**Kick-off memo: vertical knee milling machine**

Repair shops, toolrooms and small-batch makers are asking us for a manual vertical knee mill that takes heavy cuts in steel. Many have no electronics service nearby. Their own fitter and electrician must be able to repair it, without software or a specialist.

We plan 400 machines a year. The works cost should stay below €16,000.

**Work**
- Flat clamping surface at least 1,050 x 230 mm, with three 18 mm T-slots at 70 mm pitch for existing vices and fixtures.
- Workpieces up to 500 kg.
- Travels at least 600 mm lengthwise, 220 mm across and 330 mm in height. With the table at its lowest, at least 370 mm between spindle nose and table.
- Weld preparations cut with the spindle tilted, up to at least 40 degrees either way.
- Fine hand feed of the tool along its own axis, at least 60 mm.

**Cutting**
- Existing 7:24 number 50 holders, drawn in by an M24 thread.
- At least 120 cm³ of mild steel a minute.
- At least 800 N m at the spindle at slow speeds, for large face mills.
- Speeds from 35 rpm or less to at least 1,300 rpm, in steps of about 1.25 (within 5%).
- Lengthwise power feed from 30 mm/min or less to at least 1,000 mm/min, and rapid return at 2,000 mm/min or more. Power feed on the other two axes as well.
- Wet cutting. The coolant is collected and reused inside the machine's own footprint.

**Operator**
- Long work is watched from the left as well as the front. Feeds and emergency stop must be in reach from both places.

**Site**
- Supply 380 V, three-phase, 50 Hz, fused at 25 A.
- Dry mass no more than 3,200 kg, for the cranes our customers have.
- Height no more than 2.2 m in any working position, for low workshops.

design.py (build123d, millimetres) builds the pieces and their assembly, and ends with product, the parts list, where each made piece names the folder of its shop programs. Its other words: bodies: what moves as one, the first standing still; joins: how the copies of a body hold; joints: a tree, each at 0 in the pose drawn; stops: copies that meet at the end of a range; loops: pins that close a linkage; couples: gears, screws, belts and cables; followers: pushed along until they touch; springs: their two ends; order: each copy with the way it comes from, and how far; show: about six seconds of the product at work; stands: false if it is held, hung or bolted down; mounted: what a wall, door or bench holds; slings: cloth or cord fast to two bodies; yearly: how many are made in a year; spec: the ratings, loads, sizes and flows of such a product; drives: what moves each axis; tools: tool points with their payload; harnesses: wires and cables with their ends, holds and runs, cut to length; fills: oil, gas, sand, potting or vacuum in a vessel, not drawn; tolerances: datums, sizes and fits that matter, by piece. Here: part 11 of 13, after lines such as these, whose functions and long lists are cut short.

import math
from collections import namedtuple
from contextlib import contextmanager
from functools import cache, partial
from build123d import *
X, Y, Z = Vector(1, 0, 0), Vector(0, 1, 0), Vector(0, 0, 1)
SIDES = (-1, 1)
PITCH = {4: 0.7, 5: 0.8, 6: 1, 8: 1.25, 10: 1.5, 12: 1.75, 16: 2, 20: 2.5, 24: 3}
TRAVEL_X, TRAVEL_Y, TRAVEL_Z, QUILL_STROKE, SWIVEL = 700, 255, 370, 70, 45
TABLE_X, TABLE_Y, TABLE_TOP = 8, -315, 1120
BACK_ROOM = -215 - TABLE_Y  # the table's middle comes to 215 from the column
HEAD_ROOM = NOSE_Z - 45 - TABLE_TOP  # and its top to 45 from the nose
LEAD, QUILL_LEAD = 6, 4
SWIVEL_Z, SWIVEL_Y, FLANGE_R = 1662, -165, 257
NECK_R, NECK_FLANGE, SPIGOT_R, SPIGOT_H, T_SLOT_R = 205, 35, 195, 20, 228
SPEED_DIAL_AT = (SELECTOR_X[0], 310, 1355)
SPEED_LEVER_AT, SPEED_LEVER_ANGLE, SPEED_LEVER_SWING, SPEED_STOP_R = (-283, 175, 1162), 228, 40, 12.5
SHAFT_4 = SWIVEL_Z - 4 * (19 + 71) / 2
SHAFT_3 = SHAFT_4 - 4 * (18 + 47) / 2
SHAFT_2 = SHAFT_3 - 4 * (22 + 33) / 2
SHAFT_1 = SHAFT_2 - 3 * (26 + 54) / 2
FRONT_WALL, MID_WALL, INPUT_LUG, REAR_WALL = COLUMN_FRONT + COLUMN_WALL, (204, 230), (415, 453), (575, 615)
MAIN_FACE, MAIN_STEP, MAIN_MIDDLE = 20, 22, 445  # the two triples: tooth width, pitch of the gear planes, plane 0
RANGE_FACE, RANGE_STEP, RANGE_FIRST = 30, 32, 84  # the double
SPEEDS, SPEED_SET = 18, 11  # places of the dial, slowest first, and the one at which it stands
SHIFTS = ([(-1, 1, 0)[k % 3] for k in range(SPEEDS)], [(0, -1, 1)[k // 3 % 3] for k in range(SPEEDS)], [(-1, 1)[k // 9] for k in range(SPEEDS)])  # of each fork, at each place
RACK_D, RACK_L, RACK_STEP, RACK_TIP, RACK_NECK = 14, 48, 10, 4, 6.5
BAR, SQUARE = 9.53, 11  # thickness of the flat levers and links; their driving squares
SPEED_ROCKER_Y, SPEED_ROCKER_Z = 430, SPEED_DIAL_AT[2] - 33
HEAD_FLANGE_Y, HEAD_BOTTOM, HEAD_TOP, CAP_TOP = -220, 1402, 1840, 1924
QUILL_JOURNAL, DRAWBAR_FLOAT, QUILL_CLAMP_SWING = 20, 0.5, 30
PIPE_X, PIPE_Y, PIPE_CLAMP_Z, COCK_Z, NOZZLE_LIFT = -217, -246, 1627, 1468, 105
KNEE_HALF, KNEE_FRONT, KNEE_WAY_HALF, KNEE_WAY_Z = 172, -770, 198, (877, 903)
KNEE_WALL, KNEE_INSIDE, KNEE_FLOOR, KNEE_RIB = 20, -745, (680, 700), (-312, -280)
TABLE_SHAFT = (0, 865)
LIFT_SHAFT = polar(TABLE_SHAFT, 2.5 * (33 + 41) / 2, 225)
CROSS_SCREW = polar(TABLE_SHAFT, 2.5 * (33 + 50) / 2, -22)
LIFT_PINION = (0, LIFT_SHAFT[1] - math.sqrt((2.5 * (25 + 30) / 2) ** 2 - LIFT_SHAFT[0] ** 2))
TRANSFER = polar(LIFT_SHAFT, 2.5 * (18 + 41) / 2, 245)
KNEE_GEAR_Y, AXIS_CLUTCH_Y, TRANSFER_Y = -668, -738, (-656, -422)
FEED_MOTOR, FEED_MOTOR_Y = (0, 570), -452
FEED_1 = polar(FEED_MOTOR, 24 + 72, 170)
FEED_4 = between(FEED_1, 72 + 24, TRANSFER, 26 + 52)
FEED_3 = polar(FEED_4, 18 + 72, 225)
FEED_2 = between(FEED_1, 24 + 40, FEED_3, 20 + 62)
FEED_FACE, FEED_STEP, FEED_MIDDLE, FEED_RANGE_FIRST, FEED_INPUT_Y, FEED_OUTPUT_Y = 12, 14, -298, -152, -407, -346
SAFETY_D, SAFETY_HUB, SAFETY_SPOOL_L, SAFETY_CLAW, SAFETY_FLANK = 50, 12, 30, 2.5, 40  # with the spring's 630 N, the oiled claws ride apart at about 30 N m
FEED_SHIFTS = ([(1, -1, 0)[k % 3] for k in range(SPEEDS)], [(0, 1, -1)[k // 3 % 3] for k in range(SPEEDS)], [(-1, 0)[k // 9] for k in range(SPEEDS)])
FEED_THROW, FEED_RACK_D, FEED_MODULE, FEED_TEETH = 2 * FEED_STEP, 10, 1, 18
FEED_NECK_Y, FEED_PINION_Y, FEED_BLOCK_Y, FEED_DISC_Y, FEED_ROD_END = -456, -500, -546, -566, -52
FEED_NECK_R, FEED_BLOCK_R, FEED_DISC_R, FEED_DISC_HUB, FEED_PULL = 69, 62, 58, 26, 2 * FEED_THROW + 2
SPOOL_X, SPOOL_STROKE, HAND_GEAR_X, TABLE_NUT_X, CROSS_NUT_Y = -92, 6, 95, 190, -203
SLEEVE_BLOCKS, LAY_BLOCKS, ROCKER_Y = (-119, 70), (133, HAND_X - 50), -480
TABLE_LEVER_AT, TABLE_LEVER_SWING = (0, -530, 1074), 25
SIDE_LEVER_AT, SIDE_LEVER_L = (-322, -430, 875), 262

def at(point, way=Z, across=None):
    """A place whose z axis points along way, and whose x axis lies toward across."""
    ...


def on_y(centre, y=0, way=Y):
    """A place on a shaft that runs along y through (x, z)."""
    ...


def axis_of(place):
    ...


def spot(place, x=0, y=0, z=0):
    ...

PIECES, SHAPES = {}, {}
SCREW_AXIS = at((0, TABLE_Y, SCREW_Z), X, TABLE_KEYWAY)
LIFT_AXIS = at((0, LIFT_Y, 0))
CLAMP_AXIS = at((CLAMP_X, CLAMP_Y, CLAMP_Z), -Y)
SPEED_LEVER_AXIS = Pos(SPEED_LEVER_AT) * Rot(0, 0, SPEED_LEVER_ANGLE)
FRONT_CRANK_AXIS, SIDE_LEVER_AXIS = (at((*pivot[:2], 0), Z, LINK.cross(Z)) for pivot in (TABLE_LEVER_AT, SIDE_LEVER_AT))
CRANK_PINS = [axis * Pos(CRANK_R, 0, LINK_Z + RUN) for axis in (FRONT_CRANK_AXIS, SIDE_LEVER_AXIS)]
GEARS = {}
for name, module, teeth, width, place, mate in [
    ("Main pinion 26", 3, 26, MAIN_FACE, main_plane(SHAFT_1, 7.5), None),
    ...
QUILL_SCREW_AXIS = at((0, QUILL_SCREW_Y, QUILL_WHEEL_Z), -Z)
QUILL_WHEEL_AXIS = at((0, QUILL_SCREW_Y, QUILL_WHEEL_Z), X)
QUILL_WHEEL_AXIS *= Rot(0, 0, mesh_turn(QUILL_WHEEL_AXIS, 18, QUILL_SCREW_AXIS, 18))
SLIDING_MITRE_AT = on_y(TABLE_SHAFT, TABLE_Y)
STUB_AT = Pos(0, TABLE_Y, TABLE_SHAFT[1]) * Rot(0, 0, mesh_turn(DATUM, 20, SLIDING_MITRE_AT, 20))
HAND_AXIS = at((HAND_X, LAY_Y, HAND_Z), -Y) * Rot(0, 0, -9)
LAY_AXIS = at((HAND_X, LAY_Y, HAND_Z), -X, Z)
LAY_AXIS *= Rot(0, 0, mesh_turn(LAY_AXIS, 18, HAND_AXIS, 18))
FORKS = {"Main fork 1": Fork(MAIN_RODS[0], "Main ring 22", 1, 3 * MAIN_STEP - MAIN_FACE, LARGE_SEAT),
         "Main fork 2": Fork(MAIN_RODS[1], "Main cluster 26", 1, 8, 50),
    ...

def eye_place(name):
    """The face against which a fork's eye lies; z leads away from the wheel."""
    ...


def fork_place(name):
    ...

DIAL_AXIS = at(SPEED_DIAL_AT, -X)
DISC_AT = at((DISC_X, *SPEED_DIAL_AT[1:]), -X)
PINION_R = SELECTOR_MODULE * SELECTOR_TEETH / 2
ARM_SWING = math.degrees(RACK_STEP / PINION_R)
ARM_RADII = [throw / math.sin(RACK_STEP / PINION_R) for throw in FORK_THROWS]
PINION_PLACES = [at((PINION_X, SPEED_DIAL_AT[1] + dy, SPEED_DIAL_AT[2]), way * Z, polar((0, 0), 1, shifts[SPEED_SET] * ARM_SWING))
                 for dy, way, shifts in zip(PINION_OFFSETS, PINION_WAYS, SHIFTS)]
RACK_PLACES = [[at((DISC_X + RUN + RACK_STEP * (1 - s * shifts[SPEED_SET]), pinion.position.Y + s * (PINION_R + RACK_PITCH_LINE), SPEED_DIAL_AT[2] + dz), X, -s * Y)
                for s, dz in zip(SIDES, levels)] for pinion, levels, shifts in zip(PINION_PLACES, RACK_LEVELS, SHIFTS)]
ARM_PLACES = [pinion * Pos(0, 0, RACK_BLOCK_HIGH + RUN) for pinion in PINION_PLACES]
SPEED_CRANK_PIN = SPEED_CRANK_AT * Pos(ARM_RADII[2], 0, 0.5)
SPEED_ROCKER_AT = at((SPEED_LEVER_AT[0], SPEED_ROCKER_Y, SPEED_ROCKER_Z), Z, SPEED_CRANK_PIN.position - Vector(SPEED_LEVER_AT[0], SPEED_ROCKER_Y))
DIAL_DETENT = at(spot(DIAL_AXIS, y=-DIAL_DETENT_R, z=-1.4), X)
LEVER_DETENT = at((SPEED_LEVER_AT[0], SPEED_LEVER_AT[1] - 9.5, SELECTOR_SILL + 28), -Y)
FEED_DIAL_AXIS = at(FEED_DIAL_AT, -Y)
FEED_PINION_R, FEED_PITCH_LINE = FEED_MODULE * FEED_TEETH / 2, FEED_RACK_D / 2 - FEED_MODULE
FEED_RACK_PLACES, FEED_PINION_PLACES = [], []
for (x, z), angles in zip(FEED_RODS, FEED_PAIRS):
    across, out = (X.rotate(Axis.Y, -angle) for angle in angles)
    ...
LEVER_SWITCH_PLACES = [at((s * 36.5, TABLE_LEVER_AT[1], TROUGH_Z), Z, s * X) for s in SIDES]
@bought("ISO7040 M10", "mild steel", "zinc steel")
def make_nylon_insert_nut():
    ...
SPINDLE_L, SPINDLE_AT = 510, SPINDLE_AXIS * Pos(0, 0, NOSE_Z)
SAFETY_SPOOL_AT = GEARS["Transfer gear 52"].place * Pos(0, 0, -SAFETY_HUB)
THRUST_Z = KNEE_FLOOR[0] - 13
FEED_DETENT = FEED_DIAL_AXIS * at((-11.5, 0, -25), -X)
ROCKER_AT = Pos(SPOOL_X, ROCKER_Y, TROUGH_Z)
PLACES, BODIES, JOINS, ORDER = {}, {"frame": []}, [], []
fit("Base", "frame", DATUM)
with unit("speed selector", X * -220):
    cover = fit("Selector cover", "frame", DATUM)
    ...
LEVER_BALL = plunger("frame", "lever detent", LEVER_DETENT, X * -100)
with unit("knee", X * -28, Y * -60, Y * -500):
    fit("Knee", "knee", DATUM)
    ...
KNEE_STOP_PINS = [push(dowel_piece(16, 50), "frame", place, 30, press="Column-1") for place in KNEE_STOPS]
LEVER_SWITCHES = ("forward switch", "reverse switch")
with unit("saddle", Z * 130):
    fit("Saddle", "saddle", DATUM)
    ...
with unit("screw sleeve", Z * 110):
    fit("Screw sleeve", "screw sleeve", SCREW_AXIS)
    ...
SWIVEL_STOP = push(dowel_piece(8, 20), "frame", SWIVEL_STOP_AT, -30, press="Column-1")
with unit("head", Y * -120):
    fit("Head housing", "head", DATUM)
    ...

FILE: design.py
def shape(piece):
    return SHAPES[piece]()


if __name__ == "__main__":
    assembly = Compound(children=[
        *[place * shape("Base") for place in PLACES["Base"]],  # Base
        *[place * shape("Column") for place in PLACES["Column"]],  # Column
        *[place * shape("Hex bolt M20x65") for place in PLACES["Hex bolt M20x65"]],  # Hex bolt M20x65
        *[place * shape("Dowel 16x50") for place in PLACES["Dowel 16x50"]],  # Dowel 16x50
        *[place * shape("Sight glass") for place in PLACES["Sight glass"]],  # Sight glass
        *[place * shape("Screw plug") for place in PLACES["Screw plug"]],  # Screw plug
        *[place * shape("Knee dog") for place in PLACES["Knee dog"]],  # Knee dog
        *[place * shape("Bearing 6306 outer") for place in PLACES["Bearing 6306 outer"]],  # Bearing 6306 outer
        *[place * shape("Bearing 6306 inner") for place in PLACES["Bearing 6306 inner"]],  # Bearing 6306 inner
        *[place * shape("Bearing NU208 outer") for place in PLACES["Bearing NU208 outer"]],  # Bearing NU208 outer
        *[place * shape("Bearing NU208 inner") for place in PLACES["Bearing NU208 inner"]],  # Bearing NU208 inner
        *[place * shape("Main gear 71") for place in PLACES["Main gear 71"]],  # Main gear 71
        *[place * shape("Main gear 38") for place in PLACES["Main gear 38"]],  # Main gear 38
        *[place * shape("Main shaft 5") for place in PLACES["Main shaft 5"]],  # Main shaft 5
        *[place * shape("Shaft circlip 50") for place in PLACES["Shaft circlip 50"]],  # Shaft circlip 50
        *[place * shape("Shaft seal 58x80") for place in PLACES["Shaft seal 58x80"]],  # Shaft seal 58x80
        *[place * shape("Bearing NUP210 outer") for place in PLACES["Bearing NUP210 outer"]],  # Bearing NUP210 outer
        *[place * shape("Bearing NUP210 inner") for place in PLACES["Bearing NUP210 inner"]],  # Bearing NUP210 inner
        *[place * shape("Bearing ring") for place in PLACES["Bearing ring"]],  # Bearing ring
        *[place * shape("Head bevel") for place in PLACES["Head bevel"]],  # Head bevel
        *[place * shape("Main pinion 26") for place in PLACES["Main pinion 26"]],  # Main pinion 26
        *[place * shape("Main shaft 1") for place in PLACES["Main shaft 1"]],  # Main shaft 1
        *[place * shape("Key 12x8x32") for place in PLACES["Key 12x8x32"]],  # Key 12x8x32
        *[place * shape("Shaft circlip 40") for place in PLACES["Shaft circlip 40"]],  # Shaft circlip 40
        *[place * shape("Shaft seal 45x80") for place in PLACES["Shaft seal 45x80"]],  # Shaft seal 45x80
        *[place * shape("Key 10x8x40") for place in PLACES["Key 10x8x40"]],  # Key 10x8x40
        *[place * shape("Coupling hub") for place in PLACES["Coupling hub"]],  # Coupling hub
        *[place * shape("Coupling spider") for place in PLACES["Coupling spider"]],  # Coupling spider
        *[place * shape("Oil pump") for place in PLACES["Oil pump"]],  # Oil pump
        *[place * shape("Suction strainer") for place in PLACES["Suction strainer"]],  # Suction strainer
        *[place * shape("Tube fitting") for place in PLACES["Tube fitting"]],  # Tube fitting
        *[place * shape("Cap screw M6x20") for place in PLACES["Cap screw M6x20"]],  # Cap screw M6x20
        *[place * shape("Main cluster 16") for place in PLACES["Main cluster 16"]],  # Main cluster 16
        *[place * shape("Main ring 22") for place in PLACES["Main ring 22"]],  # Main ring 22
        *[place * shape("Main fork 1") for place in PLACES["Main fork 1"]],  # Main fork 1
        *[place * shape("Main ring 19") for place in PLACES["Main ring 19"]],  # Main ring 19
        *[place * shape("Main gear 54") for place in PLACES["Main gear 54"]],  # Main gear 54
        *[place * shape("Main shaft 2") for place in PLACES["Main shaft 2"]],  # Main shaft 2
        *[place * shape("Main cluster 19") for place in PLACES["Main cluster 19"]],  # Main cluster 19
        *[place * shape("Main ring 82") for place in PLACES["Main ring 82"]],  # Main ring 82
        *[place * shape("Main fork 3") for place in PLACES["Main fork 3"]],  # Main fork 3
        *[place * shape("Main cluster 26") for place in PLACES["Main cluster 26"]],  # Main cluster 26
        *[place * shape("Main fork 2") for place in PLACES["Main fork 2"]],  # Main fork 2
        *[place * shape("Main ring 47") for place in PLACES["Main ring 47"]],  # Main ring 47
        *[place * shape("Main ring 37") for place in PLACES["Main ring 37"]],  # Main ring 37
        *[place * shape("Main shaft 4") for place in PLACES["Main shaft 4"]],  # Main shaft 4
        *[place * shape("Main gear 36") for place in PLACES["Main gear 36"]],  # Main gear 36
        *[place * shape("Main gear 33") for place in PLACES["Main gear 33"]],  # Main gear 33
        *[place * shape("Main gear 39") for place in PLACES["Main gear 39"]],  # Main gear 39
        *[place * shape("Main gear 18") for place in PLACES["Main gear 18"]],  # Main gear 18
        *[place * shape("Main gear 28") for place in PLACES["Main gear 28"]],  # Main gear 28
        *[place * shape("Main shaft 3") for place in PLACES["Main shaft 3"]],  # Main shaft 3
        *[place * shape("Bearing plug") for place in PLACES["Bearing plug"]],  # Bearing plug
        *[place * shape("Main fork rod") for place in PLACES["Main fork rod"]],  # Main fork rod
        *[place * shape("Oil rail") for place in PLACES["Oil rail"]],  # Oil rail
        *[place * shape("Set screw M12x12") for place in PLACES["Set screw M12x12"]],  # Set screw M12x12
        *[place * shape("Head oil pipe") for place in PLACES["Head oil pipe"]],  # Head oil pipe
        *[place * shape("Metering screw") for place in PLACES["Metering screw"]],  # Metering screw
        *[place * shape("Long tie mount") for place in PLACES["Long tie mount"]],  # Long tie mount
        *[place * shape("Main motor housing") for place in PLACES["Main motor housing"]],  # Main motor housing
        *[place * shape("Main motor shaft") for place in PLACES["Main motor shaft"]],  # Main motor shaft
        *[place * shape("Cap screw M12x30") for place in PLACES["Cap screw M12x30"]],  # Cap screw M12x30
        *[place * shape("Dowel 4x16") for place in PLACES["Dowel 4x16"]],  # Dowel 4x16
        *[place * shape("Fork link 1") for place in PLACES["Fork link 1"]],  # Fork link 1
        *[place * shape("Countersunk screw M6x20") for place in PLACES["Countersunk screw M6x20"]],  # Countersunk screw M6x20
        *[place * shape("Fork link 2") for place in PLACES["Fork link 2"]],  # Fork link 2
        *[place * shape("Fork link 3") for place in PLACES["Fork link 3"]],  # Fork link 3
        *[place * shape("Selector gasket") for place in PLACES["Selector gasket"]],  # Selector gasket
        *[place * shape("Selector cover") for place in PLACES["Selector cover"]],  # Selector cover
        *[place * shape("Dial shaft") for place in PLACES["Dial shaft"]],  # Dial shaft
        *[place * shape("Speed dial") for place in PLACES["Speed dial"]],  # Speed dial
        *[place * shape("Dowel 4x40") for place in PLACES["Dowel 4x40"]],  # Dowel 4x40
        *[place * shape("Shaft circlip 20") for place in PLACES["Shaft circlip 20"]],  # Shaft circlip 20
        *[place * shape("Key 6x6x28") for place in PLACES["Key 6x6x28"]],  # Key 6x6x28
        *[place * shape("Plunger body") for place in PLACES["Plunger body"]],  # Plunger body
        *[place * shape("Plunger ball") for place in PLACES["Plunger ball"]],  # Plunger ball
        *[place * shape("Short selector arm") for place in PLACES["Short selector arm"]],  # Short selector arm
        *[place * shape("Dowel 10x18") for place in PLACES["Dowel 10x18"]],  # Dowel 10x18
        *[place * shape("Selector rocker") for place in PLACES["Selector rocker"]],  # Selector rocker
        *[place * shape("Selector disc") for place in PLACES["Selector disc"]],  # Selector disc
        *[place * shape("Dowel 8x20") for place in PLACES["Dowel 8x20"]],  # Dowel 8x20
        *[place * shape("Pivot screw") for place in PLACES["Pivot screw"]],  # Pivot screw
        *[place * shape("Selector post") for place in PLACES["Selector post"]],  # Selector post
        *[place * shape("Rack block") for place in PLACES["Rack block"]],  # Rack block
        *[place * shape("Selector rack") for place in PLACES["Selector rack"]],  # Selector rack
        *[place * shape("Selector pinion") for place in PLACES["Selector pinion"]],  # Selector pinion
        *[place * shape("Long selector arm") for place in PLACES["Long selector arm"]],  # Long selector arm
        *[place * shape("Washer M10") for place in PLACES["Washer M10"]],  # Washer M10
        *[place * shape("Nylon insert nut") for place in PLACES["Nylon insert nut"]],  # Nylon insert nut
        *[place * shape("Cap screw M8x30") for place in PLACES["Cap screw M8x30"]],  # Cap screw M8x30
        *[place * shape("Speed lever shaft") for place in PLACES["Speed lever shaft"]],  # Speed lever shaft
        *[place * shape("Set screw M6x12") for place in PLACES["Set screw M6x12"]],  # Set screw M6x12
        *[place * shape("Lever rod") for place in PLACES["Lever rod"]],  # Lever rod
        *[place * shape("Ball knob") for place in PLACES["Ball knob"]],  # Ball knob
        *[place * shape("Inspection gasket") for place in PLACES["Inspection gasket"]],  # Inspection gasket
        *[place * shape("Inspection cover") for place in PLACES["Inspection cover"]],  # Inspection cover
        *[place * shape("Knee") for place in PLACES["Knee"]],  # Knee
        *[place * shape("Tie mount") for place in PLACES["Tie mount"]],  # Tie mount
        *[place * shape("Bush 25x32x32") for place in PLACES["Bush 25x32x32"]],  # Bush 25x32x32
        *[place * shape("Bush 40x44x30") for place in PLACES["Bush 40x44x30"]],  # Bush 40x44x30
        *[place * shape("Transfer bracket") for place in PLACES["Transfer bracket"]],  # Transfer bracket
        *[place * shape("Bearing 6004 outer") for place in PLACES["Bearing 6004 outer"]],  # Bearing 6004 outer
        *[place * shape("Bearing 6004 inner") for place in PLACES["Bearing 6004 inner"]],  # Bearing 6004 inner
        *[place * shape("Transfer shaft") for place in PLACES["Transfer shaft"]],  # Transfer shaft
        *[place * shape("Safety spring") for place in PLACES["Safety spring"]],  # Safety spring
        *[place * shape("Safety spool") for place in PLACES["Safety spool"]],  # Safety spool
        *[place * shape("Transfer gear 52") for place in PLACES["Transfer gear 52"]],  # Transfer gear 52
        *[place * shape("Lift bevel pinion") for place in PLACES["Lift bevel pinion"]],  # Lift bevel pinion
        *[place * shape("Key 8x7x32") for place in PLACES["Key 8x7x32"]],  # Key 8x7x32
        *[place * shape("Lift gear 30") for place in PLACES["Lift gear 30"]],  # Lift gear 30
        *[place * shape("Shaft circlip 25") for place in PLACES["Shaft circlip 25"]],  # Shaft circlip 25
        *[place * shape("Lift bevel wheel") for place in PLACES["Lift bevel wheel"]],  # Lift bevel wheel
        *[place * shape("Thrust bearing shaft washer") for place in PLACES["Thrust bearing shaft washer"]],  # Thrust bearing shaft washer
        *[place * shape("Thrust bearing housing washer") for place in PLACES["Thrust bearing housing washer"]],  # Thrust bearing housing washer
        *[place * shape("Lift screw") for place in PLACES["Lift screw"]],  # Lift screw
        *[place * shape("Cross clutch gear 50") for place in PLACES["Cross clutch gear 50"]],  # Cross clutch gear 50
        *[place * shape("Axis clutch body") for place in PLACES["Axis clutch body"]],  # Axis clutch body
        *[place * shape("Axis clutch armature") for place in PLACES["Axis clutch armature"]],  # Axis clutch armature
        *[place * shape("Lift clutch gear 41") for place in PLACES["Lift clutch gear 41"]],  # Lift clutch gear 41
        *[place * shape("Lift gear 25") for place in PLACES["Lift gear 25"]],  # Lift gear 25
        *[place * shape("Lift shaft") for place in PLACES["Lift shaft"]],  # Lift shaft
        *[place * shape("Bearing 6205 outer") for place in PLACES["Bearing 6205 outer"]],  # Bearing 6205 outer
        *[place * shape("Bearing 6205 inner") for place in PLACES["Bearing 6205 inner"]],  # Bearing 6205 inner
        *[place * shape("Bore circlip 52") for place in PLACES["Bore circlip 52"]],  # Bore circlip 52
        *[place * shape("Shaft seal 25x52") for place in PLACES["Shaft seal 25x52"]],  # Shaft seal 25x52
        *[place * shape("Cross nut bracket") for place in PLACES["Cross nut bracket"]],  # Cross nut bracket
        *[place * shape("Cross nut") for place in PLACES["Cross nut"]],  # Cross nut
        *[place * shape("Shaft circlip 55") for place in PLACES["Shaft circlip 55"]],  # Shaft circlip 55
        *[place * shape("Cross screw") for place in PLACES["Cross screw"]],  # Cross screw
        *[place * shape("Cross housing") for place in PLACES["Cross housing"]],  # Cross housing
        *[place * shape("Bearing 32006 cup") for place in PLACES["Bearing 32006 cup"]],  # Bearing 32006 cup
        *[place * shape("Bearing 32006 cone") for place in PLACES["Bearing 32006 cone"]],  # Bearing 32006 cone
        *[place * shape("Cap screw M6x16") for place in PLACES["Cap screw M6x16"]],  # Cap screw M6x16
        *[place * shape("Cross screw sleeve") for place in PLACES["Cross screw sleeve"]],  # Cross screw sleeve
        *[place * shape("Shaft seal 40x55") for place in PLACES["Shaft seal 40x55"]],  # Shaft seal 40x55
        *[place * shape("Lock nut KMK6") for place in PLACES["Lock nut KMK6"]],  # Lock nut KMK6
        *[place * shape("Bevel carrier") for place in PLACES["Bevel carrier"]],  # Bevel carrier
        *[place * shape("Stub shaft") for place in PLACES["Stub shaft"]],  # Stub shaft
        *[place * shape("Sliding mitre") for place in PLACES["Sliding mitre"]],  # Sliding mitre
        *[place * shape("Carrier bush") for place in PLACES["Carrier bush"]],  # Carrier bush
        *[place * shape("Table feed gear 33") for place in PLACES["Table feed gear 33"]],  # Table feed gear 33
        *[place * shape("Table feed shaft") for place in PLACES["Table feed shaft"]],  # Table feed shaft
        *[place * shape("End seal") for place in PLACES["End seal"]],  # End seal
        *[place * shape("Shaft cap") for place in PLACES["Shaft cap"]],  # Shaft cap
        *[place * shape("Knee oil rail") for place in PLACES["Knee oil rail"]],  # Knee oil rail
        *[place * shape("Cable gland M16") for place in PLACES["Cable gland M16"]],  # Cable gland M16
        *[place * shape("Long brush") for place in PLACES["Long brush"]],  # Long brush
        *[place * shape("Feed case gasket") for place in PLACES["Feed case gasket"]],  # Feed case gasket
        *[place * shape("Feed case") for place in PLACES["Feed case"]],  # Feed case
        *[place * shape("Bearing 6202 outer") for place in PLACES["Bearing 6202 outer"]],  # Bearing 6202 outer
        *[place * shape("Bearing 6202 inner") for place in PLACES["Bearing 6202 inner"]],  # Bearing 6202 inner
        *[place * shape("Feed cluster 36") for place in PLACES["Feed cluster 36"]],  # Feed cluster 36
        *[place * shape("Feed fork 2") for place in PLACES["Feed fork 2"]],  # Feed fork 2
        *[place * shape("Feed ring 62") for place in PLACES["Feed ring 62"]],  # Feed ring 62
        *[place * shape("Feed ring 50") for place in PLACES["Feed ring 50"]],  # Feed ring 50
        *[place * shape("Feed range cluster 18") for place in PLACES["Feed range cluster 18"]],  # Feed range cluster 18
        *[place * shape("Feed ring 60") for place in PLACES["Feed ring 60"]],  # Feed ring 60
        *[place * shape("Feed fork 3") for place in PLACES["Feed fork 3"]],  # Feed fork 3
        *[place * shape("Feed shaft 3") for place in PLACES["Feed shaft 3"]],  # Feed shaft 3
        *[place * shape("Feed gear 43") for place in PLACES["Feed gear 43"]],  # Feed gear 43
        *[place * shape("Feed gear 40") for place in PLACES["Feed gear 40"]],  # Feed gear 40
        *[place * shape("Feed gear 46") for place in PLACES["Feed gear 46"]],  # Feed gear 46
        *[place * shape("Feed gear 20") for place in PLACES["Feed gear 20"]],  # Feed gear 20
        *[place * shape("Feed gear 32") for place in PLACES["Feed gear 32"]],  # Feed gear 32
        *[place * shape("Feed shaft 2") for place in PLACES["Feed shaft 2"]],  # Feed shaft 2
        *[place * shape("Feed cluster 18") for place in PLACES["Feed cluster 18"]],  # Feed cluster 18
        *[place * shape("Feed ring 24") for place in PLACES["Feed ring 24"]],  # Feed ring 24
        *[place * shape("Feed fork 1") for place in PLACES["Feed fork 1"]],  # Feed fork 1
        *[place * shape("Feed ring 21") for place in PLACES["Feed ring 21"]],  # Feed ring 21
        *[place * shape("Feed fork rod") for place in PLACES["Feed fork rod"]],  # Feed fork rod
        *[place * shape("Feed sleeve 30") for place in PLACES["Feed sleeve 30"]],  # Feed sleeve 30
        *[place * shape("Bush 20x23x25") for place in PLACES["Bush 20x23x25"]],  # Bush 20x23x25
        *[place * shape("Feed ring 72") for place in PLACES["Feed ring 72"]],  # Feed ring 72
        *[place * shape("Feed clutch body") for place in PLACES["Feed clutch body"]],  # Feed clutch body
        *[place * shape("Feed clutch armature") for place in PLACES["Feed clutch armature"]],  # Feed clutch armature
        *[place * shape("Feed output 26") for place in PLACES["Feed output 26"]],  # Feed output 26
        *[place * shape("Rapid gear 24") for place in PLACES["Rapid gear 24"]],  # Rapid gear 24
        *[place * shape("Bush 15x17x20") for place in PLACES["Bush 15x17x20"]],  # Bush 15x17x20
        *[place * shape("Rapid clutch body") for place in PLACES["Rapid clutch body"]],  # Rapid clutch body
        *[place * shape("Rapid clutch armature") for place in PLACES["Rapid clutch armature"]],  # Rapid clutch armature
        *[place * shape("Feed shaft 4") for place in PLACES["Feed shaft 4"]],  # Feed shaft 4
        *[place * shape("Feed gear 72") for place in PLACES["Feed gear 72"]],  # Feed gear 72
        *[place * shape("Feed shaft 1") for place in PLACES["Feed shaft 1"]],  # Feed shaft 1
        *[place * shape("Dowel 4x28") for place in PLACES["Dowel 4x28"]],  # Dowel 4x28
        *[place * shape("Bore circlip 35") for place in PLACES["Bore circlip 35"]],  # Bore circlip 35
        *[place * shape("Short brush") for place in PLACES["Short brush"]],  # Short brush
        *[place * shape("Clutch plug") for place in PLACES["Clutch plug"]],  # Clutch plug
        *[place * shape("Feed rack block") for place in PLACES["Feed rack block"]],  # Feed rack block
        *[place * shape("Feed counter rack") for place in PLACES["Feed counter rack"]],  # Feed counter rack
        *[place * shape("Feed selector pinion") for place in PLACES["Feed selector pinion"]],  # Feed selector pinion
        *[place * shape("Feed selector shaft") for place in PLACES["Feed selector shaft"]],  # Feed selector shaft
        *[place * shape("Feed disc") for place in PLACES["Feed disc"]],  # Feed disc
        *[place * shape("Feed neck") for place in PLACES["Feed neck"]],  # Feed neck
        *[place * shape("Feed dial") for place in PLACES["Feed dial"]],  # Feed dial
        *[place * shape("Feed knob") for place in PLACES["Feed knob"]],  # Feed knob
        *[place * shape("Feed motor gasket") for place in PLACES["Feed motor gasket"]],  # Feed motor gasket
        *[place * shape("Feed motor housing") for place in PLACES["Feed motor housing"]],  # Feed motor housing
        *[place * shape("Feed motor shaft") for place in PLACES["Feed motor shaft"]],  # Feed motor shaft
        *[place * shape("Feed pinion 24") for place in PLACES["Feed pinion 24"]],  # Feed pinion 24
        *[place * shape("Pump stub") for place in PLACES["Pump stub"]],  # Pump stub
        *[place * shape("Hex bolt M10x25") for place in PLACES["Hex bolt M10x25"]],  # Hex bolt M10x25
        *[place * shape("Distributor") for place in PLACES["Distributor"]],  # Distributor
        *[place * shape("Cap screw M5x16") for place in PLACES["Cap screw M5x16"]],  # Cap screw M5x16
        *[place * shape("Terminal strip") for place in PLACES["Terminal strip"]],  # Terminal strip
        *[place * shape("Cap screw M4x8") for place in PLACES["Cap screw M4x8"]],  # Cap screw M4x8
        *[place * shape("Washer M6") for place in PLACES["Washer M6"]],  # Washer M6
        *[place * shape("Knee top cover") for place in PLACES["Knee top cover"]],  # Knee top cover
        *[place * shape("Countersunk screw M4x12") for place in PLACES["Countersunk screw M4x12"]],  # Countersunk screw M4x12
        *[place * shape("Cross limit switch") for place in PLACES["Cross limit switch"]],  # Cross limit switch
        *[place * shape("Pedestal") for place in PLACES["Pedestal"]],  # Pedestal
        *[place * shape("Lift nut") for place in PLACES["Lift nut"]],  # Lift nut
        *[place * shape("Ball oiler") for place in PLACES["Ball oiler"]],  # Ball oiler
        *[place * shape("Knee strip") for place in PLACES["Knee strip"]],  # Knee strip
        *[place * shape("Cap screw M12x80") for place in PLACES["Cap screw M12x80"]],  # Cap screw M12x80
        *[place * shape("Knee gib") for place in PLACES["Knee gib"]],  # Knee gib
        *[place * shape("Gib screw") for place in PLACES["Gib screw"]],  # Gib screw
        *[place * shape("Lever switch body") for place in PLACES["Lever switch body"]],  # Lever switch body
        *[place * shape("Lever switch plunger") for place in PLACES["Lever switch plunger"]],  # Lever switch plunger
        *[place * shape("Wiper felt") for place in PLACES["Wiper felt"]],  # Wiper felt
        *[place * shape("Wiper plate") for place in PLACES["Wiper plate"]],  # Wiper plate
        *[place * shape("Saddle") for place in PLACES["Saddle"]],  # Saddle
        *[place * shape("Rocker spring") for place in PLACES["Rocker spring"]],  # Rocker spring
        *[place * shape("Clutch rocker") for place in PLACES["Clutch rocker"]],  # Clutch rocker
        *[place * shape("Dowel 12x30") for place in PLACES["Dowel 12x30"]],  # Dowel 12x30
        *[place * shape("Clutch cam") for place in PLACES["Clutch cam"]],  # Clutch cam
        *[place * shape("Lever link") for place in PLACES["Lever link"]],  # Lever link
        *[place * shape("Lever crank") for place in PLACES["Lever crank"]],  # Lever crank
        *[place * shape("Table lever shaft") for place in PLACES["Table lever shaft"]],  # Table lever shaft
        *[place * shape("Side lever shaft") for place in PLACES["Side lever shaft"]],  # Side lever shaft
        *[place * shape("Shaft circlip 16") for place in PLACES["Shaft circlip 16"]],  # Shaft circlip 16
        *[place * shape("Small mitre") for place in PLACES["Small mitre"]],  # Small mitre
        *[place * shape("Hand shaft") for place in PLACES["Hand shaft"]],  # Hand shaft
        *[place * shape("Lay shaft") for place in PLACES["Lay shaft"]],  # Lay shaft
        *[place * shape("Lay block") for place in PLACES["Lay block"]],  # Lay block
        *[place * shape("Mitre guard") for place in PLACES["Mitre guard"]],  # Mitre guard
        *[place * shape("Cap screw M5x12") for place in PLACES["Cap screw M5x12"]],  # Cap screw M5x12
        *[place * shape("Backlash screw") for place in PLACES["Backlash screw"]],  # Backlash screw
        *[place * shape("Washer M16") for place in PLACES["Washer M16"]],  # Washer M16
        *[place * shape("Nut M16") for place in PLACES["Nut M16"]],  # Nut M16
        *[place * shape("Keeper strip") for place in PLACES["Keeper strip"]],  # Keeper strip
        *[place * shape("Saddle gib") for place in PLACES["Saddle gib"]],  # Saddle gib
        *[place * shape("Way bellows") for place in PLACES["Way bellows"]],  # Way bellows
        *[place * shape("Key 8x7x18") for place in PLACES["Key 8x7x18"]],  # Key 8x7x18
        *[place * shape("Stub mitre") for place in PLACES["Stub mitre"]],  # Stub mitre
        *[place * shape("Screw sleeve") for place in PLACES["Screw sleeve"]],  # Screw sleeve
        *[place * shape("Sleeve key") for place in PLACES["Sleeve key"]],  # Sleeve key
        *[place * shape("Clutch mitre") for place in PLACES["Clutch mitre"]],  # Clutch mitre
        *[place * shape("Bush 55x60x20") for place in PLACES["Bush 55x60x20"]],  # Bush 55x60x20
        *[place * shape("Clutch spool") for place in PLACES["Clutch spool"]],  # Clutch spool
        *[place * shape("Sleeve block") for place in PLACES["Sleeve block"]],  # Sleeve block
        *[place * shape("Hand gear 54") for place in PLACES["Hand gear 54"]],  # Hand gear 54
        *[place * shape("Hand pinion 18") for place in PLACES["Hand pinion 18"]],  # Hand pinion 18
        *[place * shape("Table nut block") for place in PLACES["Table nut block"]],  # Table nut block
        *[place * shape("Table nut") for place in PLACES["Table nut"]],  # Table nut
        *[place * shape("Backlash nut") for place in PLACES["Backlash nut"]],  # Backlash nut
        *[place * shape("Cap screw M10x25") for place in PLACES["Cap screw M10x25"]],  # Cap screw M10x25
        *[place * shape("Table") for place in PLACES["Table"]],  # Table
        *[place * shape("Table gib") for place in PLACES["Table gib"]],  # Table gib
        *[place * shape("Table screw") for place in PLACES["Table screw"]],  # Table screw
        *[place * shape("Left table bracket") for place in PLACES["Left table bracket"]],  # Left table bracket
        *[place * shape("Table dial") for place in PLACES["Table dial"]],  # Table dial
        *[place * shape("Table handwheel") for place in PLACES["Table handwheel"]],  # Table handwheel
        *[place * shape("Wheel spring") for place in PLACES["Wheel spring"]],  # Wheel spring
        *[place * shape("Wheel washer") for place in PLACES["Wheel washer"]],  # Wheel washer
        *[place * shape("Cap screw M8x20") for place in PLACES["Cap screw M8x20"]],  # Cap screw M8x20
        *[place * shape("Right table bracket") for place in PLACES["Right table bracket"]],  # Right table bracket
        *[place * shape("Screw end cap") for place in PLACES["Screw end cap"]],  # Screw end cap
        *[place * shape("Dog nut") for place in PLACES["Dog nut"]],  # Dog nut
        *[place * shape("Trip dog") for place in PLACES["Trip dog"]],  # Trip dog
        *[place * shape("Saddle clamp screw") for place in PLACES["Saddle clamp screw"]],  # Saddle clamp screw
        *[place * shape("Clamp shoe") for place in PLACES["Clamp shoe"]],  # Clamp shoe
        *[place * shape("Table clamp rod") for place in PLACES["Table clamp rod"]],  # Table clamp rod
        *[place * shape("Table lever hub") for place in PLACES["Table lever hub"]],  # Table lever hub
        *[place * shape("Table lever rod") for place in PLACES["Table lever rod"]],  # Table lever rod
        *[place * shape("Saddle plug") for place in PLACES["Saddle plug"]],  # Saddle plug
        *[place * shape("Cam cover") for place in PLACES["Cam cover"]],  # Cam cover
        *[place * shape("Small cover") for place in PLACES["Small cover"]],  # Small cover
        *[place * shape("Button plate") for place in PLACES["Button plate"]],  # Button plate
        *[place * shape("Emergency stop body") for place in PLACES["Emergency stop body"]],  # Emergency stop body
        *[place * shape("Emergency stop head") for place in PLACES["Emergency stop head"]],  # Emergency stop head
        *[place * shape("Panel nut") for place in PLACES["Panel nut"]],  # Panel nut
        *[place * shape("Emergency stop contacts") for place in PLACES["Emergency stop contacts"]],  # Emergency stop contacts
        *[place * shape("Button body") for place in PLACES["Button body"]],  # Button body
        *[place * shape("Stop button head") for place in PLACES["Stop button head"]],  # Stop button head
        *[place * shape("Button contacts") for place in PLACES["Button contacts"]],  # Button contacts
        *[place * shape("Start button head") for place in PLACES["Start button head"]],  # Start button head
        *[place * shape("Rapid button head") for place in PLACES["Rapid button head"]],  # Rapid button head
        *[place * shape("Way oil glass") for place in PLACES["Way oil glass"]],  # Way oil glass
        *[place * shape("Oil filler") for place in PLACES["Oil filler"]],  # Oil filler
        *[place * shape("Hand pump body") for place in PLACES["Hand pump body"]],  # Hand pump body
        *[place * shape("Hand pump plunger") for place in PLACES["Hand pump plunger"]],  # Hand pump plunger
        *[place * shape("Hand pump knob") for place in PLACES["Hand pump knob"]],  # Hand pump knob
        *[place * shape("Drain nipple") for place in PLACES["Drain nipple"]],  # Drain nipple
        *[place * shape("Front handwheel") for place in PLACES["Front handwheel"]],  # Front handwheel
        *[place * shape("Motor cover") for place in PLACES["Motor cover"]],  # Motor cover
        *[place * shape("Lift dial") for place in PLACES["Lift dial"]],  # Lift dial
        *[place * shape("Crank claw") for place in PLACES["Crank claw"]],  # Crank claw
        *[place * shape("Switch bracket") for place in PLACES["Switch bracket"]],  # Switch bracket
        *[place * shape("Crank switch body") for place in PLACES["Crank switch body"]],  # Crank switch body
        *[place * shape("Crank switch plunger") for place in PLACES["Crank switch plunger"]],  # Crank switch plunger
        *[place * shape("Cross dial") for place in PLACES["Cross dial"]],  # Cross dial
        *[place * shape("Lever box") for place in PLACES["Lever box"]],  # Lever box
        *[place * shape("Lever gimbal") for place in PLACES["Lever gimbal"]],  # Lever gimbal
        *[place * shape("Feed lever") for place in PLACES["Feed lever"]],  # Feed lever
        *[place * shape("Disc spring") for place in PLACES["Disc spring"]],  # Disc spring
        *[place * shape("Dowel 6x24") for place in PLACES["Dowel 6x24"]],  # Dowel 6x24
        *[place * shape("Dowel 14x100") for place in PLACES["Dowel 14x100"]],  # Dowel 14x100
        *[place * shape("Lever board") for place in PLACES["Lever board"]],  # Lever board
        *[place * shape("Lever gate") for place in PLACES["Lever gate"]],  # Lever gate
        *[place * shape("Rear lever box") for place in PLACES["Rear lever box"]],  # Rear lever box
        *[place * shape("Feed inch switch") for place in PLACES["Feed inch switch"]],  # Feed inch switch
        *[place * shape("Side lever rod") for place in PLACES["Side lever rod"]],  # Side lever rod
        *[place * shape("Junction box") for place in PLACES["Junction box"]],  # Junction box
        *[place * shape("Elbow plug") for place in PLACES["Elbow plug"]],  # Elbow plug
        *[place * shape("Head housing") for place in PLACES["Head housing"]],  # Head housing
        *[place * shape("Swivel bolt") for place in PLACES["Swivel bolt"]],  # Swivel bolt
        *[place * shape("Bevel frame") for place in PLACES["Bevel frame"]],  # Bevel frame
        *[place * shape("Bearing NUP2206 outer") for place in PLACES["Bearing NUP2206 outer"]],  # Bearing NUP2206 outer
        *[place * shape("Bearing NUP2206 inner") for place in PLACES["Bearing NUP2206 inner"]],  # Bearing NUP2206 inner
        *[place * shape("Head gear 40") for place in PLACES["Head gear 40"]],  # Head gear 40
        *[place * shape("Upright shaft") for place in PLACES["Upright shaft"]],  # Upright shaft
        *[place * shape("Bore circlip 62") for place in PLACES["Bore circlip 62"]],  # Bore circlip 62
        *[place * shape("Spigot seal") for place in PLACES["Spigot seal"]],  # Spigot seal
        *[place * shape("Bearing 6014 outer") for place in PLACES["Bearing 6014 outer"]],  # Bearing 6014 outer
        *[place * shape("Bearing 6014 inner") for place in PLACES["Bearing 6014 inner"]],  # Bearing 6014 inner
        *[place * shape("Drive sleeve") for place in PLACES["Drive sleeve"]],  # Drive sleeve
        *[place * shape("Rear cotter") for place in PLACES["Rear cotter"]],  # Rear cotter
        *[place * shape("Front cotter") for place in PLACES["Front cotter"]],  # Front cotter
        *[place * shape("Spindle") for place in PLACES["Spindle"]],  # Spindle
        *[place * shape("Bearing 32018 cup") for place in PLACES["Bearing 32018 cup"]],  # Bearing 32018 cup
        *[place * shape("Bearing 32018 cone") for place in PLACES["Bearing 32018 cone"]],  # Bearing 32018 cone
        *[place * shape("Quill") for place in PLACES["Quill"]],  # Quill
        *[place * shape("Bearing 32014 cup") for place in PLACES["Bearing 32014 cup"]],  # Bearing 32014 cup
        *[place * shape("Bearing 32014 cone") for place in PLACES["Bearing 32014 cone"]],  # Bearing 32014 cone
        *[place * shape("Lock nut KMK14") for place in PLACES["Lock nut KMK14"]],  # Lock nut KMK14
        *[place * shape("Nose cap") for place in PLACES["Nose cap"]],  # Nose cap
        *[place * shape("Drive key") for place in PLACES["Drive key"]],  # Drive key
        *[place * shape("Drawbar") for place in PLACES["Drawbar"]],  # Drawbar
        *[place * shape("Drawbar retainer") for place in PLACES["Drawbar retainer"]],  # Drawbar retainer
        *[place * shape("Quill screw") for place in PLACES["Quill screw"]],  # Quill screw
        *[place * shape("Quill nut") for place in PLACES["Quill nut"]],  # Quill nut
        *[place * shape("Quill screw bracket") for place in PLACES["Quill screw bracket"]],  # Quill screw bracket
        *[place * shape("Large washer") for place in PLACES["Large washer"]],  # Large washer
        *[place * shape("Quill wheel shaft") for place in PLACES["Quill wheel shaft"]],  # Quill wheel shaft
        *[place * shape("Quill wheel bush") for place in PLACES["Quill wheel bush"]],  # Quill wheel bush
        *[place * shape("Quill dial") for place in PLACES["Quill dial"]],  # Quill dial
        *[place * shape("Key 5x5x16") for place in PLACES["Key 5x5x16"]],  # Key 5x5x16
        *[place * shape("Quill handwheel") for place in PLACES["Quill handwheel"]],  # Quill handwheel
        *[place * shape("Depth plate") for place in PLACES["Depth plate"]],  # Depth plate
        *[place * shape("Depth pointer") for place in PLACES["Depth pointer"]],  # Depth pointer
        *[place * shape("Name plate") for place in PLACES["Name plate"]],  # Name plate
        *[place * shape("Quill clamp screw") for place in PLACES["Quill clamp screw"]],  # Quill clamp screw
        *[place * shape("Head cap") for place in PLACES["Head cap"]],  # Head cap
        *[place * shape("Pipe clamp") for place in PLACES["Pipe clamp"]],  # Pipe clamp
        *[place * shape("Coolant cock") for place in PLACES["Coolant cock"]],  # Coolant cock
        *[place * shape("Nozzle rod") for place in PLACES["Nozzle rod"]],  # Nozzle rod
        *[place * shape("Nozzle pipe") for place in PLACES["Nozzle pipe"]],  # Nozzle pipe
        *[place * shape("Nozzle tip") for place in PLACES["Nozzle tip"]],  # Nozzle tip
        *[place * shape("Zero pin") for place in PLACES["Zero pin"]],  # Zero pin
        *[place * shape("Electrical panel") for place in PLACES["Electrical panel"]],  # Electrical panel
        *[place * shape("Wiring duct") for place in PLACES["Wiring duct"]],  # Wiring duct
        *[place * shape("Riser duct") for place in PLACES["Riser duct"]],  # Riser duct
        *[place * shape("Din rail") for place in PLACES["Din rail"]],  # Din rail
        *[place * shape("Terminal row") for place in PLACES["Terminal row"]],  # Terminal row
        *[place * shape("Feed contactor") for place in PLACES["Feed contactor"]],  # Feed contactor
        *[place * shape("Control supply") for place in PLACES["Control supply"]],  # Control supply
        *[place * shape("Inch timer") for place in PLACES["Inch timer"]],  # Inch timer
        *[place * shape("Pump breaker") for place in PLACES["Pump breaker"]],  # Pump breaker
        *[place * shape("Control breaker") for place in PLACES["Control breaker"]],  # Control breaker
        *[place * shape("Safety relay") for place in PLACES["Safety relay"]],  # Safety relay
        *[place * shape("Clutch relay") for place in PLACES["Clutch relay"]],  # Clutch relay
        *[place * shape("Door gasket") for place in PLACES["Door gasket"]],  # Door gasket
        *[place * shape("Left door") for place in PLACES["Left door"]],  # Left door
        *[place * shape("Hinge fixed leaf") for place in PLACES["Hinge fixed leaf"]],  # Hinge fixed leaf
        *[place * shape("Hinge door leaf") for place in PLACES["Hinge door leaf"]],  # Hinge door leaf
        *[place * shape("Lock body") for place in PLACES["Lock body"]],  # Lock body
        *[place * shape("Lock barrel") for place in PLACES["Lock barrel"]],  # Lock barrel
        *[place * shape("Lock tongue") for place in PLACES["Lock tongue"]],  # Lock tongue
        *[place * shape("Cam switch knob") for place in PLACES["Cam switch knob"]],  # Cam switch knob
        *[place * shape("Cam switch body") for place in PLACES["Cam switch body"]],  # Cam switch body
        *[place * shape("Earth stud") for place in PLACES["Earth stud"]],  # Earth stud
        *[place * shape("Spindle contactor") for place in PLACES["Spindle contactor"]],  # Spindle contactor
        *[place * shape("Feed breaker") for place in PLACES["Feed breaker"]],  # Feed breaker
        *[place * shape("Main breaker") for place in PLACES["Main breaker"]],  # Main breaker
        *[place * shape("Inch resistor") for place in PLACES["Inch resistor"]],  # Inch resistor
        *[place * shape("Right door") for place in PLACES["Right door"]],  # Right door
        *[place * shape("Strainer") for place in PLACES["Strainer"]],  # Strainer
        *[place * shape("Tray apron") for place in PLACES["Tray apron"]],  # Tray apron
        *[place * shape("Left tray wing") for place in PLACES["Left tray wing"]],  # Left tray wing
        *[place * shape("Tray corner") for place in PLACES["Tray corner"]],  # Tray corner
        *[place * shape("Tray end") for place in PLACES["Tray end"]],  # Tray end
        *[place * shape("Right tray wing") for place in PLACES["Right tray wing"]],  # Right tray wing
        *[place * shape("Anchor stud") for place in PLACES["Anchor stud"]],  # Anchor stud
        *[place * shape("Hose clip") for place in PLACES["Hose clip"]],  # Hose clip
        *[place * shape("Cable gland M25") for place in PLACES["Cable gland M25"]],  # Cable gland M25
        *[place * shape("Cable clip 11") for place in PLACES["Cable clip 11"]],  # Cable clip 11
        *[place * shape("Cable clip 7") for place in PLACES["Cable clip 7"]],  # Cable clip 7
        *[place * shape("Coolant pump") for place in PLACES["Coolant pump"]],  # Coolant pump
        *[place * shape("Pump nipple") for place in PLACES["Pump nipple"]],  # Pump nipple
        *[place * shape("Work lamp") for place in PLACES["Work lamp"]],  # Work lamp
    ])


# ---------------------------------------------------------------- how it moves
JOINTS, COUPLES, LOOPS, FOLLOWERS, STOPS = [], [], [], [], []


def joint(name, kind, on, place, travel=None, moves=None, **more):
    JOINTS.append({"name": name, "type": kind, "on": on, "moves": moves or name, "at": list(place.position), "axis": list(axis_of(place)),
                   **({"range": list(travel)} if travel else {}), **more})


def stop(name, value, *pair):
    STOPS.append({"joint": name, "at": value, "between": list(pair)})


def stops(name, moving, *fixed):
    """Both ends of a joint's range: against one copy, or against one each."""
    travel = next(j["range"] for j in JOINTS if j["name"] == name)
    for value, other in zip(travel, fixed * 2):
        stop(name, value, moving, other)


def couple(follows, drive, ratio, *pair, **more):
    COUPLES.append({"follows": follows, "drive": drive, "ratio": ratio, "between": list(pair), **more})


def mesh(follows, driven, drive, driver):
    couple(follows, drive, -GEARS[driver].teeth / GEARS[driven].teeth, f"{driven}-1", f"{driver}-1")


X_RANGE = (-TRAVEL_X / 2 - TABLE_X, TRAVEL_X / 2 - TABLE_X)
Y_RANGE = (BACK_ROOM - TRAVEL_Y, BACK_ROOM)
Z_RANGE = (HEAD_ROOM - TRAVEL_Z, HEAD_ROOM)
SELECTOR_OPEN, FEED_OPEN = {"speed lever": SPEED_LEVER_SWING}, {"feed selector.slide": FEED_PULL}

# Slides
joint("z axis", "slide", "frame", at((0, 0, KNEE_FLOOR[1])), Z_RANGE, "knee", after={"nozzle": NOZZLE_LIFT})  # only the top of the travel needs the nozzle raised
joint("y axis", "slide", "knee", at((0, TABLE_Y, KNEE_WAY_Z[1]), Y), Y_RANGE, "saddle")
joint("x axis", "slide", "saddle", SCREW_AXIS, X_RANGE, "table")
for k in (0, 1):
    stop("z axis", Z_RANGE[k], "Knee strip-1", KNEE_STOP_PINS[k])
    stop("x axis", X_RANGE[k], ("Right table bracket-1", "Left table bracket-1")[k], TABLE_STOP_PINS[1 - k])
    stop("y axis", Y_RANGE[k], ("Bevel carrier-1", "Saddle-1")[k], "Knee-1")

joint("swivel", "hinge", "frame", on_y((0, SWIVEL_Z), SWIVEL_Y), (-SWIVEL, SWIVEL), "head", holds_by=["Swivel bolt-1", "Head housing-1"], after={**SELECTOR_OPEN, "selector arm 3": -ARM_SWING})
joint("zero pin", "slide", "head", on_y((T_SLOT_R, SWIVEL_Z), HEAD_FLANGE_Y, -Y), (0, 80), loose=True)
joint("nozzle", "slide", "head", at((PIPE_X, PIPE_Y, PIPE_CLAMP_Z)), (0, NOZZLE_LIFT), holds_by=[NOZZLE_SCREW, "Nozzle rod-1"], comes_out=True)
joint("quill", "slide", "head", SPINDLE_AT, (-QUILL_STROKE, 0))
joint("quill screw", "hinge", "head", QUILL_SCREW_AXIS)
joint("quill wheel", "hinge", "head", QUILL_WHEEL_AXIS)
joint("quill clamp", "screw", "head", CLAMP_AXIS, (-QUILL_CLAMP_SWING, 0), pitch=PITCH[16])
joint("spindle", "hinge", "quill", SPINDLE_AT)
joint("drawbar", "hinge", "spindle", SPINDLE_AT)  # screwed into a holder, it is tight and turns with the spindle
joint("drive sleeve", "hinge", "head", GEARS["Drive sleeve"].place)
joint("upright shaft", "hinge", "head", GEARS["Head gear 40"].place)
couple("quill screw", "quill", 360 / QUILL_LEAD, "Quill screw-1", "Quill nut-1")
couple("quill wheel", "quill screw", -1, "Small mitre-4", "Small mitre-3")
stop("nozzle", NOZZLE_LIFT, "Coolant cock-1", "Pipe clamp-1")
stops("quill", "Quill nut-1", "Head housing-1")
stops("swivel", "Head housing-1", SWIVEL_STOP)

# Spindle drive, from the spindle back to its motor. The couples are those of the speed as set, wherever the clusters are slid
joint("main shaft 5", "hinge", "head", on_y((0, SWIVEL_Z), MID_WALL[0]))  # it runs in the column, on the swivel axis; its turn is counted from the head
for name, z in (("main shaft 4", SHAFT_4), ("main shaft 3", SHAFT_3), ("main shaft 2", SHAFT_2), ("main motor", SHAFT_1)):
    joint(name, "hinge", "frame", on_y((0, z), MID_WALL[0]))
couple("drive sleeve", "spindle", 1, "Drive sleeve-1", "Spindle-1")
mesh("upright shaft", "Head gear 40", "drive sleeve", "Drive sleeve")
couple("main shaft 5", "upright shaft", -1, "Head bevel-1", "Head bevel-2")
mesh("main shaft 4", "Main ring 82", "main shaft 5", "Main gear 38")
mesh("main shaft 3", "Main gear 18", "main shaft 4", "Main ring 47")
mesh("main shaft 2", "Main ring 22", "main shaft 3", "Main gear 33")
mesh("main motor", "Main pinion 26", "main shaft 2", "Main gear 54")

# Feed drive, from its motor to the three axis clutches. The couples are those of the feed as set, with the feed clutch shut and the others open
for name, centre, y in (("feed motor", FEED_MOTOR, FEED_MOTOR_Y), ("feed shaft 1", FEED_1, FEED_MIDDLE), ("feed shaft 2", FEED_2, FEED_MIDDLE), ("feed shaft 3", FEED_3, FEED_MIDDLE),
                        ("feed shaft 4", FEED_4, FEED_MIDDLE), ("feed sleeve", FEED_4, FEED_RANGE_FIRST), ("rapid gear", FEED_4, FEED_INPUT_Y), ("transfer gear", TRANSFER, FEED_OUTPUT_Y),
                        ("transfer shaft", TRANSFER, TRANSFER_Y[0]), ("lift clutch gear", LIFT_SHAFT, KNEE_GEAR_Y), ("table feed shaft", TABLE_SHAFT, KNEE_GEAR_Y), ("cross clutch gear", CROSS_SCREW, KNEE_GEAR_Y),
                        ("cross screw", CROSS_SCREW, KNEE_FRONT), ("lift shaft", LIFT_SHAFT, KNEE_FRONT), ("lift pinion", LIFT_PINION, KNEE_RIB[0])):
    joint(name, "hinge", "knee", on_y(centre, y))
joint("lift screw", "hinge", "knee", LIFT_AXIS * Pos(0, 0, THRUST_Z))
joint("sliding mitre", "hinge", "saddle", SLIDING_MITRE_AT)
joint("stub shaft", "hinge", "saddle", STUB_AT)
joint("clutch mitre", "hinge", "saddle", SCREW_AXIS)
joint("screw sleeve", "hinge", "saddle", SCREW_AXIS)
joint("lay shaft", "hinge", "saddle", at(LAY_AXIS.position, X))
joint("hand shaft", "hinge", "saddle", HAND_AXIS)
joint("table screw", "hinge", "table", SCREW_AXIS)
mesh("feed shaft 1", "Feed gear 72", "feed motor", "Feed pinion 24")
mesh("rapid gear", "Rapid gear 24", "feed shaft 1", "Feed gear 72")
mesh("feed shaft 2", "Feed gear 40", "feed shaft 1", "Feed ring 24")
mesh("feed shaft 3", "Feed ring 62", "feed shaft 2", "Feed gear 20")
mesh("feed sleeve", "Feed sleeve 30", "feed shaft 3", "Feed ring 60")
couple("feed shaft 4", "feed sleeve", 1, "Feed clutch body-1", "Feed clutch armature-1")
mesh("transfer gear", "Transfer gear 52", "feed shaft 4", "Feed output 26")
couple("transfer shaft", "transfer gear", 1, "Safety spool-1", "Transfer gear 52-1")
mesh("lift clutch gear", "Lift clutch gear 41", "transfer shaft", "Transfer shaft")
mesh("table feed shaft", "Table feed gear 33", "lift clutch gear", "Lift clutch gear 41")
mesh("cross clutch gear", "Cross clutch gear 50", "table feed shaft", "Table feed gear 33")
couple("sliding mitre", "table feed shaft", 1, "Sliding mitre-1", "Table feed shaft-1")
couple("stub shaft", "sliding mitre", -1, "Stub shaft-1", "Sliding mitre-1")
couple("clutch mitre", "stub shaft", -1, "Clutch mitre-1", "Stub mitre-1")

# The screws and what turns with them
couple("table screw", "x axis", 360 / LEAD, "Table screw-1", "Table nut-1")
couple("table screw", "x axis", 360 / LEAD, "Table screw-1", "Backlash nut-1")
couple("screw sleeve", "table screw", 1, "Sleeve key-1", "Table screw-1")
mesh("lay shaft", "Hand pinion 18", "screw sleeve", "Hand gear 54")
couple("hand shaft", "lay shaft", 1, "Small mitre-1", "Small mitre-2")
couple("cross screw", "y axis", 360 / LEAD, "Cross screw-1", "Cross nut-1", left=True)
couple("lift screw", "z axis", 360 / LEAD, "Lift screw-1", "Lift nut-1")
couple("lift pinion", "lift screw", -2, "Lift bevel pinion-1", "Lift bevel wheel-1")
mesh("lift shaft", "Lift gear 25", "lift pinion", "Lift gear 30")

# Gear shifting
for box, shafts, steps in (("main", (2, 4, 4), (MAIN_STEP, MAIN_STEP, RANGE_STEP)), ("feed", (1, 3, 3), (FEED_STEP,) * 3)):
    for n, (shaft, step) in enumerate(zip(shafts, steps), 1):
        name, travel = f"{box.capitalize()} fork {n}", (-2 * step, 2 * step * (n < 3))
        centre = eye_place(name)
        joint(f"{box} cluster {n}", "slide", f"{box} shaft {shaft}", centre, travel)
        joint(name.lower(), "slide", "frame" if box == "main" else "knee", fork_place(name), travel, **({} if box == "main" else {"after": FEED_OPEN}))
        LOOPS.append({"type": "ball", "between": [name.lower(), f"{box} cluster {n}"], "at": list(centre.position), "axis": list(Y)})

joint("speed lever", "hinge", "frame", SPEED_LEVER_AXIS, (0, SPEED_LEVER_SWING), holds_by=[LEVER_BALL, "Speed lever shaft-1"])
joint("speed dial", "hinge", "frame", DIAL_AXIS, after=SELECTOR_OPEN, holds_by=[DIAL_BALL, "Speed dial-1"])
joint("selector rocker", "hinge", "frame", SPEED_ROCKER_AT)
joint("selector disc", "slide", "speed dial", DISC_AT, (0, 25))
LOOPS.append({"type": "slot", "between": ["selector rocker", "speed lever"], "at": list(spot(SPEED_CRANK_PIN, z=15)), "axis": list(Z), "along": list(SPEED_ROCKER_AT.x_axis.direction)})

couple("selector disc", "selector rocker", math.radians(SPEED_DIAL_AT[1] - SPEED_ROCKER_Y - 0.3), "Selector disc-1", SHIFT_PIN)
for name, place, pair in (("dial detent", DIAL_DETENT, [DIAL_BALL, "Speed dial-1"]), ("lever detent", LEVER_DETENT, [LEVER_BALL, "Speed lever shaft-1"])):
    joint(name, "slide", "frame", place, (0, 1.5))
    FOLLOWERS.append({"joint": name, "between": pair, "toward": -1})
for n, (pinion, arm, shifts) in enumerate(zip(PINION_PLACES, ARM_PLACES, SHIFTS), 1):
    joint(f"selector arm {n}", "hinge", "frame", at(pinion.position), [(s - shifts[SPEED_SET]) * ARM_SWING for s in SIDES], after=SELECTOR_OPEN)
    LOOPS.append({"type": "slot", "between": [f"main fork {n}", f"selector arm {n}"], "at": list(spot(arm, ARM_RADII[n - 1], 0, 1.5 * BAR)), "axis": list(Z), "along": list(X)})
    for k, (s, side) in enumerate(zip(SIDES, ("front", "rear"))):
        joint(f"{side} rack {n}", "slide", "frame", RACK_PLACES[n - 1][k], [(t + s * shifts[SPEED_SET]) * RACK_STEP for t in SIDES])
        couple(f"{side} rack {n}", f"selector arm {n}", -s * math.radians(PINION_R), f"Selector rack-{2 * n - 1 + k}", f"Selector pinion-{n}")

joint("feed selector", "turn-slide", "knee", FEED_DIAL_AXIS, (0, FEED_PULL), after=FEED_OPEN, holds_by=[FEED_DIAL_BALL, "Feed selector shaft-1"])
joint("feed detent", "slide", "knee", FEED_DETENT, (0, 1.5))
FOLLOWERS.append({"joint": "feed detent", "between": [FEED_DIAL_BALL, "Feed selector shaft-1"], "toward": -1})
for n, (pinion, pair, shifts) in enumerate(zip(FEED_PINION_PLACES, FEED_RACK_PLACES, FEED_SHIFTS), 1):
    ratio, ends = -math.radians(FEED_PINION_R) * round(pinion.y_axis.direction.Y), (min(shifts) * FEED_THROW, max(shifts) * FEED_THROW)
    joint(f"feed pinion {n}", "hinge", "knee", pinion, sorted(end / ratio for end in ends))
    joint(f"feed counter rack {n}", "slide", "knee", pair[1] * Pos(0, 0, FEED_PINION_Y), sorted(-end for end in ends))
    couple(f"feed pinion {n}", f"feed fork {n}", FORKS[f"Feed fork {n}"].side / ratio, f"Feed selector pinion-{n}", f"Feed fork rod-{n}")
    couple(f"feed counter rack {n}", f"feed pinion {n}", -ratio, f"Feed counter rack-{n}", f"Feed selector pinion-{n}")
joint("safety spool", "slide", "transfer shaft", SAFETY_SPOOL_AT, (-SAFETY_CLAW, 0))

# Controls
joint("table lever", "hinge", "saddle", at(TABLE_LEVER_AT), (-TABLE_LEVER_SWING, TABLE_LEVER_SWING), holds_by=["Clutch rocker-1", "Clutch cam-1"])
joint("lever link", "hinge", "table lever", CRANK_PINS[0])
joint("side lever", "hinge", "saddle", SIDE_LEVER_AXIS * Pos(0, 0, SIDE_LEVER_AT[2]))
LOOPS.append({"between": ["lever link", "side lever"], "at": list(CRANK_PINS[1].position), "axis": list(Z)})
joint("clutch rocker", "hinge", "saddle", ROCKER_AT, (-2, 0.7))
FOLLOWERS.append({"joint": "clutch rocker", "between": ["Clutch rocker-1", "Clutch cam-1"], "toward": -1})
for n, (name, place) in enumerate(zip(LEVER_SWITCHES, LEVER_SWITCH_PLACES), 1):
    joint(name, "slide", "saddle", place * at((0, 0, 8), X), (0, 3))
    FOLLOWERS.append({"joint": name, "between": [TABLE_SWITCHES[n - 1][1], "Clutch cam-1"], "toward": -1})
joint("clutch spool", "slide", "screw sleeve", SCREW_AXIS * Pos(0, 0, SPOOL_X), (-2.1, SPOOL_STROKE))
couple("clutch spool", "clutch rocker", math.radians(ROCKER_Y - TABLE_Y), "Clutch spool-1", ROCKER_PIN)
